**Hand-over after the visit to the alternator builder**

The customer builds brushless alternators for standby and continuous generating sets. He needs a rotating rectifier kit: a three-phase diode bridge with surge protection that turns with the exciter rotor and feeds the main field. It will be fitted as new and sold as a spare. Volume is 20,000 kits a year.

**Duty**
- Field: 120 V, 70 A direct current, continuous.
- Speed: 1,500 or 1,800 rpm, with overspeed to 2,160 rpm.
- Cooling air: 40 °C. He would like 60 °C for hot sites.
- Mains faults throw voltage spikes back into the field. No diode may fail from them.
- Insulation for 400 V between bare live parts: 5.5 mm clearance, 6.3 mm creepage.

**The carrier (insulating, his drawing, fixed)**
- Six M6 bolts on a 160 mm circle, at 0, 75, 105, 180, 255 and 285°. The field cables end in M6 eyes under these bolts.
- Round areas of 15 mm must stay open on that circle, at 15, 45, 150, 195, 225 and 330°.
- Six M6 phase posts, two to a phase, stand further out. Each is 55 mm from one of the points at 30, 60, 165, 210, 240 and 345° on the circle.
- Free height is 30 mm above the mounting face and 12 mm below it.
- Apart from the connections to the posts, everything stays inside a 220 mm circle.

**Mass:** 350 g at most for the kit.

**Service:** fitters work inside the machine with hand tools. They must be able to test each diode by itself and exchange a failed one.

**Cost:** 28 euros a kit from our factory, packed.

**Our means:** we are a power-semiconductor house with presses, heading, machining, moulding, plating, furnaces, encapsulation and a cable shop. Our usual suppliers cover castings, extrusions, laminates, springs, rubber, fasteners and passive components.

## Design

## What 70 A and 2,160 rpm ask for

Each diode conducts for a third of the time, so it carries 70/3 = 23 A mean and 70/√3 = 40 A rms. The line voltage is 120/1.35 = 89 V, with a peak of 126 V. Two diodes always conduct in series. At about 1.07 V each they lose 70 × 2 × 1.07 = 150 W, or 25 W a diode.

At 2,160 rpm the acceleration on the 160 mm circle is 226² × 0.08 = 4,090 m/s². A diode with its nut, generously taken as about 21 g, pulls outward with 85 N. A lead with its ferrule, about 4.6 g, pulls with 19 N. With the lug's own weight that makes 23 N.

## Two poles on one bolt circle

| Layout | Result |
|---|---|
| Two full rings, one above the other | A stud diode takes 11.1 mm below its seat and 24 above. Two storeys need 70 mm; there are 42 |
| Two rings, one inside the other | One ring takes the bolt circle, and its diodes reach radius 89.3. With a 5.5 gap and an 18.5 hexagon, a ring outside it reaches 226 mm diameter; the limit is 220. A ring inside it would have no bolts to hold it |
| One moulded bridge | One failed diode scraps the whole bridge |
| **Two half rings, three diodes each** | One level and one plate shape; the second is turned by 180° |

The half rings win. Each ends 13 mm from the centre line, so the fitted plates stand 26 mm apart. One press tool serves both poles, which helps the cost.

## Stud diodes, and a plate that suits them

Press-fit diodes are cheap, but they need a plate about as thick as their knurl. The pair of plates weighs 85 g per millimetre of thickness, so 6 mm would weigh 510 g. A DO-5 stud diode needs only a clamped sheet, and it comes out with a spanner.

The plate is 2 mm copper, with radii of 92 and 65 mm. Its narrowest place is beside the opening at 15°, where the webs are 3.75 and 2.3 mm wide: 12 mm² in all. Two diodes can feed through it, 57 A rms, which gives 4.7 A/mm². A 3 mm plate would bring the kit to about 395 g. Aluminium would need 3.3 mm for the same conductance. With washer and nut that fills 11.07 of the stud's 11.1 mm, so the stud's chamfered tip would end inside the locking ring. The copper plate leaves 1.3 mm of stud showing.

The 16.5 mm openings clear the carrier's open areas. The inner edge also has three recesses.

## Keeping the silicon whole

Silicon expands by about 2.7 ppm/K and copper by 17. At the edge of a 7 mm joint, over 110 K, that is 5.5 µm of shear. A molybdenum disc (5 ppm/K) on each face of the chip cuts it to 0.9 µm. The discs end 0.75 mm inside the chip's edge and hold its glass rim 0.5 mm off the pedestal. The chip can therefore lie either way up: three diodes have their cathode on the stud, three their anode, with the same other parts.

The stack is soldered with high-lead preforms that melt at 290 °C. Cold-worked pure copper goes soft in that furnace, to a yield of about 60 MPa. The stud then sees 3.85 N·m / (0.2 × 6.35 mm) = 3.0 kN, or 129 MPa on its 23.5 mm² thread. The lug pin bends at the resin's surface: 23 N × 10.2 mm / 2.65 mm³ = 89 MPa. Both are therefore CuCr1Zr, which keeps its strength.

Nothing may pull on the chip. Epoxy grips four flats on the pin's head, and a groove and six flats on the pedestal, so the lead's pull and twist pass round the silicon. The case rises 8.2 mm above the hexagon, and the surface path from pin to hexagon is about 14.8 mm.

## Holding the diode at overspeed

The least torque, 3.15 N·m above the lock nut's own drag, clamps with 2.5 kN. With a friction of 0.1 under the pasted hexagon, that holds 250 N against the diode's 85 N and its lead's 19 N. A conical spring washer keeps part of the force as copper settles, and an insert lock nut resists shaking. The hexagon's flat underside, 195 mm², is stop, contact and heat path.

## Reaching the posts

A stiff strap would load the lug whenever a post is out of place, so the lead is copper rope of 5.4 mm² in silicone sleeving. It measures 61 mm from lug to eye when straight. Solder creeping into rope makes it brittle, so the rope is crimped in a ferrule and only the ferrule's flat is soldered. A dimple in the lug's hole takes the 19 N off that solder.

## One varistor for all six diodes

A varistor across the plates starts to conduct at about 390 V, three times the working peak and half of the chips' 800 V. One part stands across the whole bridge, where suppressors on each diode would need six. It sits on a small board bolted across one gap, on end bolts 41.4 mm apart. The board is 57 mm long and stops about 2 mm short of the nearest hexagon. Epoxy under the varistor keeps its outward pull off the legs.

The legs come 7.5 mm apart. Holes at that pitch would leave about 4.5 between the pads, 1.8 short of the 6.3 mm creepage. The holes are therefore 10 mm apart, which leaves 4.5 + 2.5 = 7. The varistor's edge lies 3.5 mm from the line of the holes, so that its legs can be spread beyond their coating.

## Materials and processes

| Piece | Count | Material | Process, and what it asks |
|---|---|---|---|
| Plate | 2 | Copper ETP, tinned | Pierced and blanked; no web thinner than the sheet |
| Diode base | 6 | CuCr1Zr, nickelled | Headed, thread rolled, faces turned; stock on both faces |
| Buffer disc | 12 | Molybdenum, nickelled | Blanked; a plain round |
| Lug pin | 6 | CuCr1Zr, nickelled | Headed, flattened, pierced; head flats milled |
| Case | 6 | PPS-GF40 | Moulded; even wall, 0.5° draft |
| Potting | 6 | Filled epoxy | Metered under vacuum; open top |
| Ferrule | 6 | Copper ETP, tinned | Cut tube, pressed flat; a run-out behind the flat |
| Board | 1 | High-Tg FR4 | Etched and routed |

Heading the base serves the cost most. Turned from hexagon bar, each would use 4.0 cm³ of alloy for a 1.15 cm³ part.

Chips, varistor, washers, lock nuts, rope, silicone sleeving, and ring terminals with their sleeves are bought.

## Hottest joint first

1. Stack base, disc, chip, disc and pin in a graphite jig, and solder them in the furnace.
2. Glue on the case, pour the resin and cure it.
3. Crimp the ferrule on the rope, push the sleeving over it and crimp on the terminal.
4. Dimple the ferrule into the lug and solder it with tin-silver at 221 °C, with a chill clamp on the pin.
5. Fit three like diodes to each plate with thermal paste, aim the lugs and tighten the nuts.
6. Spread the varistor's legs to 10 mm, then glue and solder it to its board. Test and pack.

## Check against the brief

| Target | Verdict |
|---|---|
| 70 A continuous | To be tested. Leads carry 40 A rms; the rope is good for about 50 A |
| 40 °C air | To be tested. Estimated junction 85 K above the air: 125 °C against a limit of 150 |
| 60 °C air | To be tested, and doubtful: 145 °C, and some 10 K more if the carrier shades the plates' undersides. That would be 155 °C, past the limit: would the customer then accept 60 A at such sites, for about 141 °C (60 + 95 × 60/70)? |
| Spikes | To be tested with the customer's fault energy. First the varistor's clamping voltage at the fault's current, well above 390 V, has to be worked out against the chips' 800 V |
| 5.5 / 6.3 mm insulation | Met over the diodes (14.8), between plates (26) and between the varistor's pads (7) |
| 30 mm above, 12 below | Met: 26 and 9.1 |
| 220 mm circle | Met: plates 184, board within 192 |
| Carrier bolts, open areas | Met: 6.4 holes, 16.5 openings; the field cables' eyes have 11.6 mm from bolt centre to hexagon |
| Posts at 55 mm | Met in plan: the diodes stand at the six named points, and each has 61 mm of lead. The height of the posts is still to be confirmed |
| 350 g | Met: about 310 g (plates 170, diodes with nuts 105, leads 33, suppressor 4) |
| Overspeed | To be tested by spinning. By calculation the freshly tightened diode seats hold 250 N against 104; their grip after settling, the solder joints and the board are not worked out, and must be before release |
| Hand tools, single diodes | Met: free one lead to test its diode. To exchange it, free the half's three leads, unbolt the half and the board, and undo one nut |
| 20,000 kits a year | Not shown: furnace, potting and crimping times have to be worked out for 120,000 diodes |
| 28 euros | Not costed; material, bought parts, labour and packing have to be added up before release. Served by the single plate shape, headed bases, common diode parts and bought terminals |

Two weak spots stay open. The heat margin is small in hot air, because mass limits the plates; hot sites wait for the customer's answer on 60 A. The suppressor, about 4 g on one side, leaves some 300 g·mm. Can the customer's rotor balancing take that up? If not, an equal counterweight must go across the other gap; it isn't in the model yet.

design.py (build123d, millimetres) builds the pieces and their assembly, and ends with product, the parts list, where each made piece names the folder of its shop programs. Its other words: joins: how the copies of a body hold; order: each copy with the way it comes from, and how far; stands: false if it is held, hung or bolted down; mounted: what a wall, door or bench holds; set: formed after fitting; part_of: the larger machine; yearly: how many are made in a year; spec: the ratings, loads, sizes and flows of such a product; tools: tool points with their payload; harnesses: wires and cables with their ends, holds and runs, cut to length.

FILE: design.py
"""Rotating rectifier kit of a brushless alternator: two half bridges of three stud diodes, and a surge suppressor."""
from math import pi, radians, sin, sqrt, tan

from build123d import *


# Plate: its origin is the alternator's axis
PLATE_T, PLATE_RO, PLATE_RI = 2, 92, 65
PLATE_END, PLATE_CORNER_R, PLATE_EDGE_R = 13, 10, 1
PITCH_R = 80
DIODE_ANGLES, DIODE_HOLE = (60, 30, -15), 6.6
BOLT_ANGLES, BOLT_HOLE = (75, 0, -75), 6.4  # M6 bolts of the exciter's carrier, ISO 273 fine
OPENING_ANGLES, OPENING_D = (45, 15, -30), 16.5
NOTCH_ANGLES, NOTCH_PITCH_R, NOTCH_D = (70, 10, -50), 62.5, 16
RECESS_X, RECESS_D = 60, 25

# Diode: z = 0 is its seat. Stud and hexagon to DO-5 (DO-203AB), 1/4-28 UNF-2A
STUD_D, STUD_PITCH, STUD_L = 6.35, 25.4 / 28, 11.1
STUD_CHAMFER, STUD_PLAIN = 0.6, 1.5
HEX_AF, HEX_D, HEX_H, HEX_CHAMFER = 17.1, 18.5, 2.4, 0.3
SPIGOT_D, SPIGOT_TOP = 13.8, 3  # centres the case
PEDESTAL_AF, PEDESTAL_D, PEDESTAL_TOP = 10, 11.2, 4.6  # its flats keep the resin from turning
KEY_D, KEY_W = 9, 0.8  # groove that keeps the resin from lifting
DISC_D, DISC_T = 7, 0.5  # one on each pad of the chip, clear of its glass rim either way up
CHIP_D, CHIP_T = 8.5, 0.3
PIN_D, PIN_TOP = 3, 24
PIN_HEAD_D, PIN_HEAD_AF, PIN_HEAD_H = 5.5, 4.5, 1.8  # its flats pass the lead's twist to the resin
LUG_L, LUG_HOLE, LUG_Z = 7, 3, 20.5
LUG_W, LUG_T = 1.96 * PIN_D, 0.4 * PIN_D
RUN_OUT = 1.2  # a pressed flat is round again after so many diameters
CASE_D, CASE_TOP, CASE_DRAFT, CASE_RIM_R = 16, 10.6, 0.5, 0.3
CASE_BORE = SPIGOT_D + 0.3  # room for the bead that seals its foot
RESIN_TOP = 10.3  # level, with no meniscus at the pin
CHIP_Z = PEDESTAL_TOP + DISC_T
DISC_LEVELS = (PEDESTAL_TOP, CHIP_Z + CHIP_T)
PIN_Z = CHIP_Z + CHIP_T + DISC_T
WASHER_D, WASHER_BORE, WASHER_T = 12.7, 6.5, 0.97  # 0.500 x 0.255 x 0.038 in
NUT_AF, NUT_HEX_H = 11.1, 4.5  # 1/4-28 UNF-2B
NUT_COLLAR_D, NUT_H, NUT_COLLAR_R = 11, 6.8, 1

# Lead: ferrule, terminal and sleeve lie along x
FERRULE_D, FERRULE_WALL, FERRULE_FLAT = 4.4, 0.5, 6
FERRULE_BORE = FERRULE_D - 2 * FERRULE_WALL
FERRULE_BARREL, CRIMP_L, CRIMP_BORE = 6, 4, 2.7  # closed on 5.4 mm2 of strands
CRIMP_D = sqrt(FERRULE_D ** 2 - FERRULE_BORE ** 2 + CRIMP_BORE ** 2)
FERRULE_ROUND_X = FERRULE_FLAT + RUN_OUT * FERRULE_D  # the tube former's long run-out
FERRULE_L = FERRULE_ROUND_X + FERRULE_BARREL
FERRULE_W = pi * (FERRULE_D - FERRULE_WALL) / 2 + FERRULE_WALL
FERRULE_FACE = FERRULE_D / 2 - 2 * FERRULE_WALL  # from the barrel's axis to the face that lies on the lug
DIMPLE_D, DIMPLE_H = 2.8, 0.5  # pressed into the lug's hole, it takes the lead's pull off the solder
TERMINAL_T, EYE_D, EYE_HOLE, EYE_X = 1, 12, 6.4, 23.5  # lug M6, a stock crimp terminal
TONGUE_FLARE, CHEEK_L = 23, 1.5
BARREL_L, BARREL_W, BARREL_H = 6.5, 6.6, 3.3  # as crimped
SLEEVE_L, SLEEVE_WALL = 15, 0.45  # its skirt is not squeezed into the lead
SLEEVE_ROWS = [(0, 8.6, 6.3), (7.5, 8.2, 6.3), (8.5, 8, 6.5), (10.5, 8.3, 4.6), (13.5, 8.3, 4.6), (SLEEVE_L, 8.1, 5.6)]  # x, wide, thick
BARREL_X = SLEEVE_L - BARREL_L
TONGUE_END = Vector(EYE_X, 0) + Vector(0, EYE_D / 2).rotate(Axis.Z, TONGUE_FLARE)
TONGUE_ROOT = Vector(SLEEVE_L, TONGUE_END.Y - (TONGUE_END.X - SLEEVE_L) * tan(radians(TONGUE_FLARE)))
LEAD_L, LEAD_LAP = 32, 7.5  # from ferrule to barrel, and the lap of its sleeving on the ferrule

# Suppressor: its holes meet the end bolts of the two fitted plates
BOARD_PITCH = round(2 * PITCH_R * sin(radians(90 - BOLT_ANGLES[0])), 1)
BOARD_L, BOARD_T, BOARD_BACK, BOARD_FRONT, BOARD_CORNER_R = 57, 1, 10.5, -17.5, 1.5
BOARD_SHOULDER, BOARD_FRONT_L = -8, 29
BOARD_NOTCH_Y, BOARD_NOTCH_D = 16, 25
VARISTOR_D, VARISTOR_T, VARISTOR_Y, VARISTOR_EDGE_R = 13, 3.2, -10, 1.2
LEG_PITCH, LEG_COAT_D, LEG_ROOT, LEG_BEND_Y = 7.5, 1.4, (2, -12), -3  # as bought, up to the bend
PAD_PITCH = 10  # the bare legs are spread to it, which leaves 7 between the pads
LEG_D, LEG_HOLE, LEG_OUT = 0.8, 1, 1

SEAT_Z = STUD_L
PLATE_PLACES = [Location((-8, -0.5, SEAT_Z), 0.4), Location((8, 0.5, SEAT_Z), 179.6)]  # positive, negative
BOARD_PLACE = Pos(1, 4.5, LEG_OUT) * Rot(Z=-1.5) * Rot(X=3.2)
LEADS = [  # heading of the lug; mouth of the sleeve; heading, droop and roll of the terminal
    (42, (62.5, 89.5, 34), 23, -9, 0),
    (20, (90, 61.5, 30), 54, 7, 0),
    (-28, (93, -44, 21), -75, 29, -30),
    (-122, (-50.5, -98, 19.5), -125, 35, -18),
    (-152, (-91.5, -56, 19.5), -131, 33, 0),
    (152, (-95, 43.5, 20.5), 124, 37, 0),
]

# Ratings: plates, nuts, lugs and leads all spin in the cooling air, and at 1500 rpm the hottest junction runs about 85 K above it
FIELD_VOLTS, FIELD_AMPS, LEAD_AMPS = 120, 70, 40  # a lead conducts for a third of the time
OVERSPEED_N = {"Diode base": 85, "Lug pin": 23}  # outward pull at 2160 rpm: diode with nut, and lug with lead


def polar(radius, angles):
    return [Vector(radius, 0).rotate(Axis.Z, angle) for angle in angles]


PLATE_HOLES = [(at, d) for angles, d in ((DIODE_ANGLES, DIODE_HOLE), (BOLT_ANGLES, BOLT_HOLE), (OPENING_ANGLES, OPENING_D))
               for at in polar(PITCH_R, angles)]


def make_plate():
    with BuildPart() as plate:
        with BuildSketch() as outline:
            Circle(PLATE_RO)
            split(bisect_by=Plane.YZ.offset(PLATE_END))
            fillet(outline.vertices().group_by(Axis.X)[0], PLATE_CORNER_R)
            Circle(PLATE_RI, mode=Mode.SUBTRACT)
            with Locations(polar(NOTCH_PITCH_R, NOTCH_ANGLES)), Locations(Rot(Z=180)):
                Circle(NOTCH_D / 2, mode=Mode.SUBTRACT)
            with Locations(Location((RECESS_X, 0), 180)):
                Circle(RECESS_D / 2, mode=Mode.SUBTRACT)
        extrude(amount=-PLATE_T)
        fillet(plate.edges().filter_by(Axis.Z).filter_by(lambda edge: edge.center().length < PITCH_R), PLATE_EDGE_R)
        for at, d in PLATE_HOLES:
            with Locations(at):
                Hole(d / 2)
    return plate.part


def base_profile(stud_d=STUD_D, stock=0):
    """Half section of the diode base, from the stud's tip to the top of the pedestal, with stock on seat and pedestal."""
    return [(0, -STUD_L), (STUD_D / 2 - STUD_CHAMFER, -STUD_L), (stud_d / 2, STUD_CHAMFER - STUD_L), (stud_d / 2, -stock),
            (HEX_AF / 2, -stock), (HEX_D / 2, HEX_CHAMFER), (HEX_D / 2, HEX_H), (SPIGOT_D / 2, HEX_H), (SPIGOT_D / 2, SPIGOT_TOP),
            (PEDESTAL_D / 2, SPIGOT_TOP), (PEDESTAL_D / 2, PEDESTAL_TOP + stock), (0, PEDESTAL_TOP + stock)]


def make_diode_base():
    with BuildPart() as base:
        with BuildSketch(Plane.XZ):
            Polygon(*base_profile(), align=None)
            with Locations((KEY_D / 2, SPIGOT_TOP)):
                Rectangle(PEDESTAL_D - KEY_D, KEY_W, align=Align.MIN, mode=Mode.SUBTRACT)
        revolve()
        with BuildSketch():
            RegularPolygon(HEX_AF / 2, 6, major_radius=False)
        extrude(amount=STUD_L, both=True, mode=Mode.INTERSECT)
        with BuildSketch(Plane.XY.offset(SPIGOT_TOP)):
            Circle(SPIGOT_D / 2)
            RegularPolygon(PEDESTAL_AF / 2, 6, major_radius=False, mode=Mode.SUBTRACT)
        extrude(amount=PEDESTAL_TOP - SPIGOT_TOP, mode=Mode.SUBTRACT)
    return base.part


def make_buffer_disc():
    with BuildPart() as disc:
        with BuildSketch():
            Circle(DISC_D / 2)
        extrude(amount=DISC_T)
    return disc.part


def make_chip():  # cathode on z = 0
    with BuildPart() as chip:
        with BuildSketch():
            Circle(CHIP_D / 2)
        extrude(amount=CHIP_T)
    return chip.part


def make_lug_pin():
    flat_z = PIN_TOP - LUG_L
    round_z = flat_z - RUN_OUT * PIN_D
    with BuildPart() as pin:
        with BuildSketch(Plane.XY.offset(PIN_Z)):
            Circle(PIN_HEAD_D / 2)
            Rectangle(PIN_HEAD_AF, PIN_HEAD_AF, mode=Mode.INTERSECT)
        extrude(amount=PIN_HEAD_H)
        with BuildSketch(Plane.XY.offset(PIN_Z)):
            Circle(PIN_D / 2)
        extrude(amount=round_z - PIN_Z)
        with BuildSketch(Plane.XY.offset(round_z)):
            Circle(PIN_D / 2)
        with BuildSketch(Plane.XY.offset(flat_z)) as flat:
            SlotOverall(LUG_W, LUG_T)
        loft()
        extrude(flat.sketch, LUG_L)
        with Locations(Plane.XZ * Pos(0, LUG_Z)):
            Hole(LUG_HOLE / 2)
    return pin.part


def make_case():
    with BuildPart() as case:
        with BuildSketch(Plane.XY.offset(HEX_H)):
            Circle(CASE_D / 2)
        extrude(amount=CASE_TOP - HEX_H, taper=CASE_DRAFT)
        fillet(case.edges().sort_by(Axis.Z)[-1], CASE_RIM_R)
        with BuildSketch(Plane.XY.offset(HEX_H)):
            Circle(CASE_BORE / 2)
        extrude(amount=CASE_TOP - HEX_H, taper=CASE_DRAFT, mode=Mode.SUBTRACT)
    return case.part


def make_potting():
    embedded = [make_diode_base(), *[Pos(Z=z) * make_buffer_disc() for z in DISC_LEVELS], Pos(Z=CHIP_Z) * make_chip(), make_lug_pin()]
    with BuildPart() as potting:
        with BuildSketch(Plane.XY.offset(HEX_H)):
            Circle(CASE_BORE / 2)
        extrude(amount=RESIN_TOP - HEX_H, taper=CASE_DRAFT)
        split(bisect_by=Plane.XY.offset(SPIGOT_TOP))
        add(embedded, mode=Mode.SUBTRACT)
    return potting.part


def make_washer():  # pressed flat
    with BuildPart() as washer:
        with BuildSketch():
            Circle(WASHER_D / 2)
        extrude(amount=-WASHER_T)
        Hole(WASHER_BORE / 2)
    return washer.part


def make_lock_nut():
    with BuildPart() as nut:
        with BuildSketch():
            Circle(NUT_COLLAR_D / 2)
        extrude(amount=-NUT_H)
        fillet(nut.edges().sort_by(Axis.Z)[0], NUT_COLLAR_R)
        with BuildSketch():
            RegularPolygon(NUT_AF / 2, 6, major_radius=False)
        extrude(amount=-NUT_HEX_H)
        Hole(STUD_D / 2)
    return nut.part


def ferrule_blank():
    """A tube whose end is pressed shut to one side, so that the barrel lies in line with the lug."""
    aside = FERRULE_D / 2 - FERRULE_WALL
    with BuildPart() as blank:
        with BuildSketch(Plane.YZ.offset(FERRULE_FLAT)) as flat, Locations((aside, 0)):
            RectangleRounded(2 * FERRULE_WALL, FERRULE_W, FERRULE_WALL / 2)
        with BuildSketch(Plane.YZ.offset(FERRULE_ROUND_X)) as tube:
            Circle(FERRULE_D / 2)
        loft()
        extrude(flat.sketch, -FERRULE_FLAT)
        extrude(tube.sketch, FERRULE_BARREL)
        with BuildSketch(Plane.YZ.offset(FERRULE_FLAT)), Locations((aside, 0)):
            SlotOverall(FERRULE_W - 2 * FERRULE_WALL, FERRULE_WALL / 10, rotation=90)
        with BuildSketch(Plane.YZ.offset(FERRULE_ROUND_X)) as bore:
            Circle(FERRULE_BORE / 2)
        loft(mode=Mode.SUBTRACT)
        extrude(bore.sketch, FERRULE_BARREL, mode=Mode.SUBTRACT)
    return blank.part


def make_ferrule():
    """As set: the barrel crimped on the strands, and the flat dimpled into the lug."""
    blank = ferrule_blank()
    with BuildPart() as ferrule:
        add(blank)
        for d, crimped, mode in ((FERRULE_BORE, CRIMP_BORE, Mode.ADD), (FERRULE_D, CRIMP_D, Mode.SUBTRACT)):
            with BuildSketch(), Locations((FERRULE_L - FERRULE_BARREL / 2, -d / 2)):
                Trapezoid(CRIMP_L + d - crimped, (d - crimped) / 2, 45, align=(Align.CENTER, Align.MIN))
            revolve(axis=Axis.X, mode=mode)
        for y, mode in ((FERRULE_FACE, Mode.ADD), (FERRULE_D / 2, Mode.SUBTRACT)):
            with Locations(Plane.XZ.offset(-y) * Pos(LUG_W / 2, 0)):
                Cone(DIMPLE_D / 2, DIMPLE_D / 2 - DIMPLE_H, DIMPLE_H, align=(Align.CENTER, Align.CENTER, Align.MIN), mode=mode)
    return ferrule.part


def make_ring_terminal():
    with BuildPart() as terminal:
        with BuildSketch(Plane.YZ.offset(BARREL_X)):
            SlotOverall(BARREL_W, BARREL_H)
            offset(amount=-TERMINAL_T, mode=Mode.SUBTRACT)
        extrude(amount=BARREL_L + CHEEK_L)
        split(bisect_by=Plane((SLEEVE_L, 0, 0), z_dir=(BARREL_H / 2, 0, CHEEK_L)), keep=Keep.BOTTOM)
        with BuildSketch(Plane.XY.offset(-BARREL_H / 2)):
            with BuildLine():
                Polyline((SLEEVE_L, 0), TONGUE_ROOT, TONGUE_END)
                RadiusArc(TONGUE_END, (EYE_X + EYE_D / 2, 0), EYE_D / 2)
                mirror(about=Plane.XZ)
            make_face()
        extrude(amount=TERMINAL_T, dir=(0, 0, 1))
        with Locations((EYE_X, 0)):
            Hole(EYE_HOLE / 2)
    return terminal.part


def make_sleeve():
    """The crimp flattens it over the barrel, and leaves a ridge behind the dent and a flare at the nose."""
    inside = [*[(x, wide - 2 * SLEEVE_WALL, thick - 2 * SLEEVE_WALL) for x, wide, thick in SLEEVE_ROWS[:2]],
              (BARREL_X, BARREL_W, BARREL_H), (SLEEVE_L, BARREL_W, BARREL_H)]
    with BuildPart() as sleeve:
        for rows, mode in ((SLEEVE_ROWS, Mode.ADD), (inside, Mode.SUBTRACT)):
            for x, wide, thick in rows:
                with BuildSketch(Plane.YZ.offset(x)):
                    SlotOverall(wide, thick)
            loft(ruled=True, mode=mode)
    return sleeve.part


def make_board():
    with BuildPart() as board:
        with BuildSketch() as outline:
            Polygon((0, BOARD_FRONT), (BOARD_FRONT_L / 2, BOARD_FRONT), (BOARD_L / 2, BOARD_SHOULDER),
                    (BOARD_L / 2, BOARD_BACK), (0, BOARD_BACK), align=None)
            mirror(about=Plane.YZ)
            with Locations((0, BOARD_NOTCH_Y)):
                Circle(BOARD_NOTCH_D / 2, mode=Mode.SUBTRACT)
            fillet(outline.vertices(), BOARD_CORNER_R)
        extrude(amount=BOARD_T)
        with GridLocations(BOARD_PITCH, 0, 2, 1):
            Hole(BOLT_HOLE / 2)
        with GridLocations(PAD_PITCH, 0, 2, 1):
            Hole(LEG_HOLE / 2)
    return board.part


def make_varistor():
    """A coated disc that lies on z = 0; one leg leaves each face, spreads beyond its coating and turns down through the board."""
    with BuildPart() as varistor:
        with BuildSketch(), Locations((0, VARISTOR_Y)):
            Circle(VARISTOR_D / 2)
        extrude(amount=VARISTOR_T)
        fillet(varistor.edges().filter_by(GeomType.CIRCLE), VARISTOR_EDGE_R)
        for side, z in ((-1, VARISTOR_T), (1, LEG_D)):
            root, bend = Vector(-side * LEG_ROOT[0], LEG_ROOT[1], z), Vector(side * LEG_PITCH / 2, LEG_BEND_Y, z)
            with BuildSketch(Plane(root, z_dir=bend - root)):
                Circle(LEG_COAT_D / 2)
            extrude(amount=(bend - root).length + LEG_COAT_D / 2)
            knee = Vector(side * PAD_PITCH / 2, 0, z)
            way = (knee - bend).normalized() * LEG_D
            turn, drop = knee - way, knee - Vector(0, 0, LEG_D)
            with BuildLine():
                Line(bend, turn)
                TangentArc(turn, drop, tangent=way)
                Line(drop, Vector(knee.X, knee.Y, -BOARD_T - LEG_OUT))
            with BuildSketch(Plane(bend, z_dir=way)):
                Circle(LEG_D / 2)
            sweep()
    return varistor.part


seats = [(place * Pos(at)).position for place in PLATE_PLACES for at in polar(PITCH_R, DIODE_ANGLES)]
diodes = [Location(seat, lead[0]) for seat, lead in zip(seats, LEADS)]
ferrules = [place * Pos(-LUG_W / 2, FERRULE_FACE - LUG_T / 2, LUG_Z) * Rot(X=180) for place in diodes]
terminals = [Location(mouth, heading) * Rot(Y=droop) * Rot(X=roll - 90) for _, mouth, heading, droop, roll in LEADS]

if __name__ == "__main__":
    plate, base, disc, chip, pin = make_plate(), make_diode_base(), make_buffer_disc(), make_chip(), make_lug_pin()
    case, potting, washer, nut = make_case(), make_potting(), make_washer(), make_lock_nut()
    ferrule, terminal, sleeve = make_ferrule(), make_ring_terminal(), make_sleeve()
    assembly = Compound(children=[
        *[place * plate for place in PLATE_PLACES],  # Plate
        *[place * base for place in diodes],  # Diode base
        *[place * Pos(Z=z) * disc for place in diodes for z in DISC_LEVELS],  # Buffer disc
        *[place * Pos(Z=CHIP_Z) * chip for place in diodes[:3]],  # Forward chip
        *[place * Pos(Z=CHIP_Z + CHIP_T) * Rot(X=180) * chip for place in diodes[3:]],  # Reverse chip
        *[place * pin for place in diodes],  # Lug pin
        *[place * case for place in diodes],  # Case
        *[place * potting for place in diodes],  # Potting
        *[place * Pos(Z=-PLATE_T) * washer for place in diodes],  # Spring washer
        *[place * Pos(Z=-PLATE_T - WASHER_T) * nut for place in diodes],  # Lock nut
        *[place * ferrule for place in ferrules],  # Ferrule
        *[place * terminal for place in terminals],  # Ring terminal
        *[place * sleeve for place in terminals],  # Sleeve
        BOARD_PLACE * make_board(),  # Board-1
        BOARD_PLACE * Pos(Z=BOARD_T) * make_varistor(),  # Varistor-1
    ])

UP, DOWN = [0, 0, 1], [0, 0, -1]
ARMS = range(1, 7)
CHIPS = [f"{kind} chip-{n}" for kind in ("Forward", "Reverse") for n in (1, 2, 3)]
STACKS = {n: [f"Buffer disc-{2 * n - 1}", chip, f"Buffer disc-{2 * n}", f"Lug pin-{n}"] for n, chip in zip(ARMS, CHIPS)}


def thread(male, z0, z1):
    return [{"male": male, "d": STUD_D, "pitch": STUD_PITCH, "from": [0, 0, z0], "to": [0, 0, z1]}]


def arm_joins(n):
    # High-lead preforms (290 C) solder the stack in a graphite jig; they and the paste under the hexagon are not drawn
    # The finished lead is lowered between lug and electrode, which dimples it and solders it with tin-silver (221 C) while a clamp chills the pin
    stack = [f"Diode base-{n}", *STACKS[n], f"Ferrule-{n}"]
    return [*[[upper, lower, "solder"] for lower, upper in zip(stack, stack[1:])],
            *[[f"Potting-{n}", f"{piece}-{n}", "glue"] for piece in ("Diode base", "Case", "Lug pin")],
            [f"Case-{n}", f"Diode base-{n}", "glue"],
            [f"Sleeve-{n}", f"Ring terminal-{n}", "crimp"]]


def arm_steps(n):
    stack = [*STACKS[n], f"Case-{n}"]
    return [{"group": f"diode {n}", "steps": [
                {"put": [f"Diode base-{n}"]},
                *[{"put": [copy], "from": UP, "travel": 30} for copy in stack],
                {"put": [f"Potting-{n}"], "in_place": "poured"},
                {"group": f"lead {n}", "steps": [{"put": [f"Ring terminal-{n}", f"Sleeve-{n}", f"Ferrule-{n}"]}]},
                {"put": [f"@lead {n}"], "from": UP, "travel": 40}]},
            {"put": [f"@diode {n}"], "from": UP, "travel": 40},
            *[{"put": [f"{piece}-{n}"], "from": DOWN, "travel": 15} for piece in ("Spring washer", "Lock nut")]]


def lead(n):
    # Copper rope is crimped in the ferrule, silicone sleeving pushed on over that crimp, and the terminal crimped last; laid as one wire
    # Its eye goes on a phase post of the alternator's carrier, outside the plate and about 55 ahead of the lug
    cup, barrel = ferrules[n - 1] * Pos(X=FERRULE_L), terminals[n - 1] * Pos(X=BARREL_X)
    colour = "light blue" if n <= 3 else "red"
    return {"name": f"Lead {n}", "after": f"Ferrule-{n}",
            "ends": {"lug": {"on": f"Ferrule-{n}", "drawn": f"Ferrule-{n}", "by": "ferrule", "at": (cup * Pos(X=-LEAD_LAP)).position, "out": cup.x_axis.direction},
                     "eye": {"on": f"Ring terminal-{n}", "drawn": f"Ring terminal-{n}", "by": "ring M6",
                             "at": barrel.position, "out": -barrel.x_axis.direction}},  # on itself, as its post is the alternator's
            "runs": [["lug", LEAD_LAP + LEAD_L, cup.position, "eye"]],
            "wires": [["UVW"[(n - 1) % 3], "lug.1", "eye.1", f"AWG10 silicone 600 V {colour}", LEAD_AMPS]]}


CHIP = {"bought": "glass-passivated rectifier chip 70 A 800 V, 8.5 round, nickel pads of 7 on both faces", "material": "silicon", "finish": "dark grey plastic", "grams": 0.04}
TERMINAL = "nylon-insulated crimp ring terminal M6, AWG12-10, funnel entry, brazed barrel of 3.6 bore"
product = {
    "name": "Rotating rectifier kit",
    "yearly": 20000,
    "part_of": "brushless alternator",
    "stands": False,
    "mounted": ["Plate-1", "Plate-2", "Board-1"],  # loose in the kit; in use bolted to the rotor, the board across the plates' ends
    "pieces": {
        "Plate": {"folder": "plate", "material": "copper ETP", "finish": "tin"},
        "Diode base": {"folder": "diode_base", "material": "copper CuCr1Zr", "finish": "nickel", "threads": thread(True, -STUD_L, -STUD_PLAIN)},
        "Buffer disc": {"folder": "buffer_disc", "material": "molybdenum", "finish": "nickel"},
        "Forward chip": CHIP,
        "Reverse chip": CHIP,
        "Lug pin": {"folder": "lug_pin", "material": "copper CuCr1Zr", "finish": "nickel"},
        "Case": {"folder": "case", "material": "PPS-GF40", "finish": "#55565a plastic"},
        "Potting": {"folder": "potting", "material": "cast epoxy", "finish": "#4a4a50 plastic"},  # a filled, heat-cured grade for 155 C
        "Spring washer": {"bought": "conical spring washer 1/4 in, 12.7 x 6.5 x 0.97, free height 1.2", "material": "spring steel", "finish": "zinc steel", "grams": 0.7},
        "Lock nut": {"bought": "insert lock nut 1/4-28 UNF, ring of heat-stabilised PA46", "material": "steel", "finish": "#a9bccb zinc steel", "grams": 3, "threads": thread(False, 0, -NUT_H)},
        "Ferrule": {"folder": "ferrule", "material": "copper ETP", "finish": "tin", "set": True},
        "Ring terminal": {"bought": TERMINAL, "material": "copper ETP", "finish": "tin", "grams": 1.7},
        "Sleeve": {"bought": TERMINAL, "material": "PA6 V0", "finish": "#e0b400 plastic", "grams": 0.2},
        "Board": {"folder": "board", "material": "FR4", "finish": "#b8b030 plastic"},
        "Varistor": {"bought": "zinc oxide disc varistor 10D391K 250 V 0.4 W", "material": "ceramic", "finish": "#2f7fd0 plastic", "grams": 1.5},
    },
    "joins": [*[join for n in ARMS for join in arm_joins(n)], ["Varistor-1", "Board-1", "solder"],
              ["Varistor-1", "Board-1", "glue"]],  # epoxy under the disc takes its outward pull off the legs
    "harnesses": [lead(n) for n in ARMS],
    "order": [{"put": ["Plate-1", "Plate-2"]},
              *[step for n in ARMS for step in arm_steps(n)],
              {"group": "suppressor", "steps": [{"put": ["Board-1"]}, {"put": ["Varistor-1"], "from": UP, "travel": 10}]},
              {"put": ["@suppressor"], "from": UP, "travel": 40}],
    "spec": {"volts": FIELD_VOLTS, "amps": FIELD_AMPS, "hz": 150, "ka": 1.2, "watts_lost": 150, "cooling": "AF", "ip": 0, "grams": 300,
             "mates": [*[[f"Ring terminal-{n}", "lug M6"] for n in ARMS],
                       *[[f"Plate-{n}", "lug M6", (place * Pos(at)).position, UP]
                         for n, place in enumerate(PLATE_PLACES, 1) for at in polar(PITCH_R, BOLT_ANGLES)],
                       ["Board-1", f"holes {BOARD_PITCH}"], ["Diode base-1", "1/4-28"]],
             "loads": [{"on": f"{piece}-{n}", "newtons": newtons, "way": (seat - PLATE_PLACES[(n - 1) // 3].position) / PITCH_R}
                       for n, seat in zip(ARMS, seats) for piece, newtons in OVERSPEED_N.items()],
             "swap": {"pull": UP, "grip": "Plate-1", "release": "bolts", "live": False, "tools": True}},
}
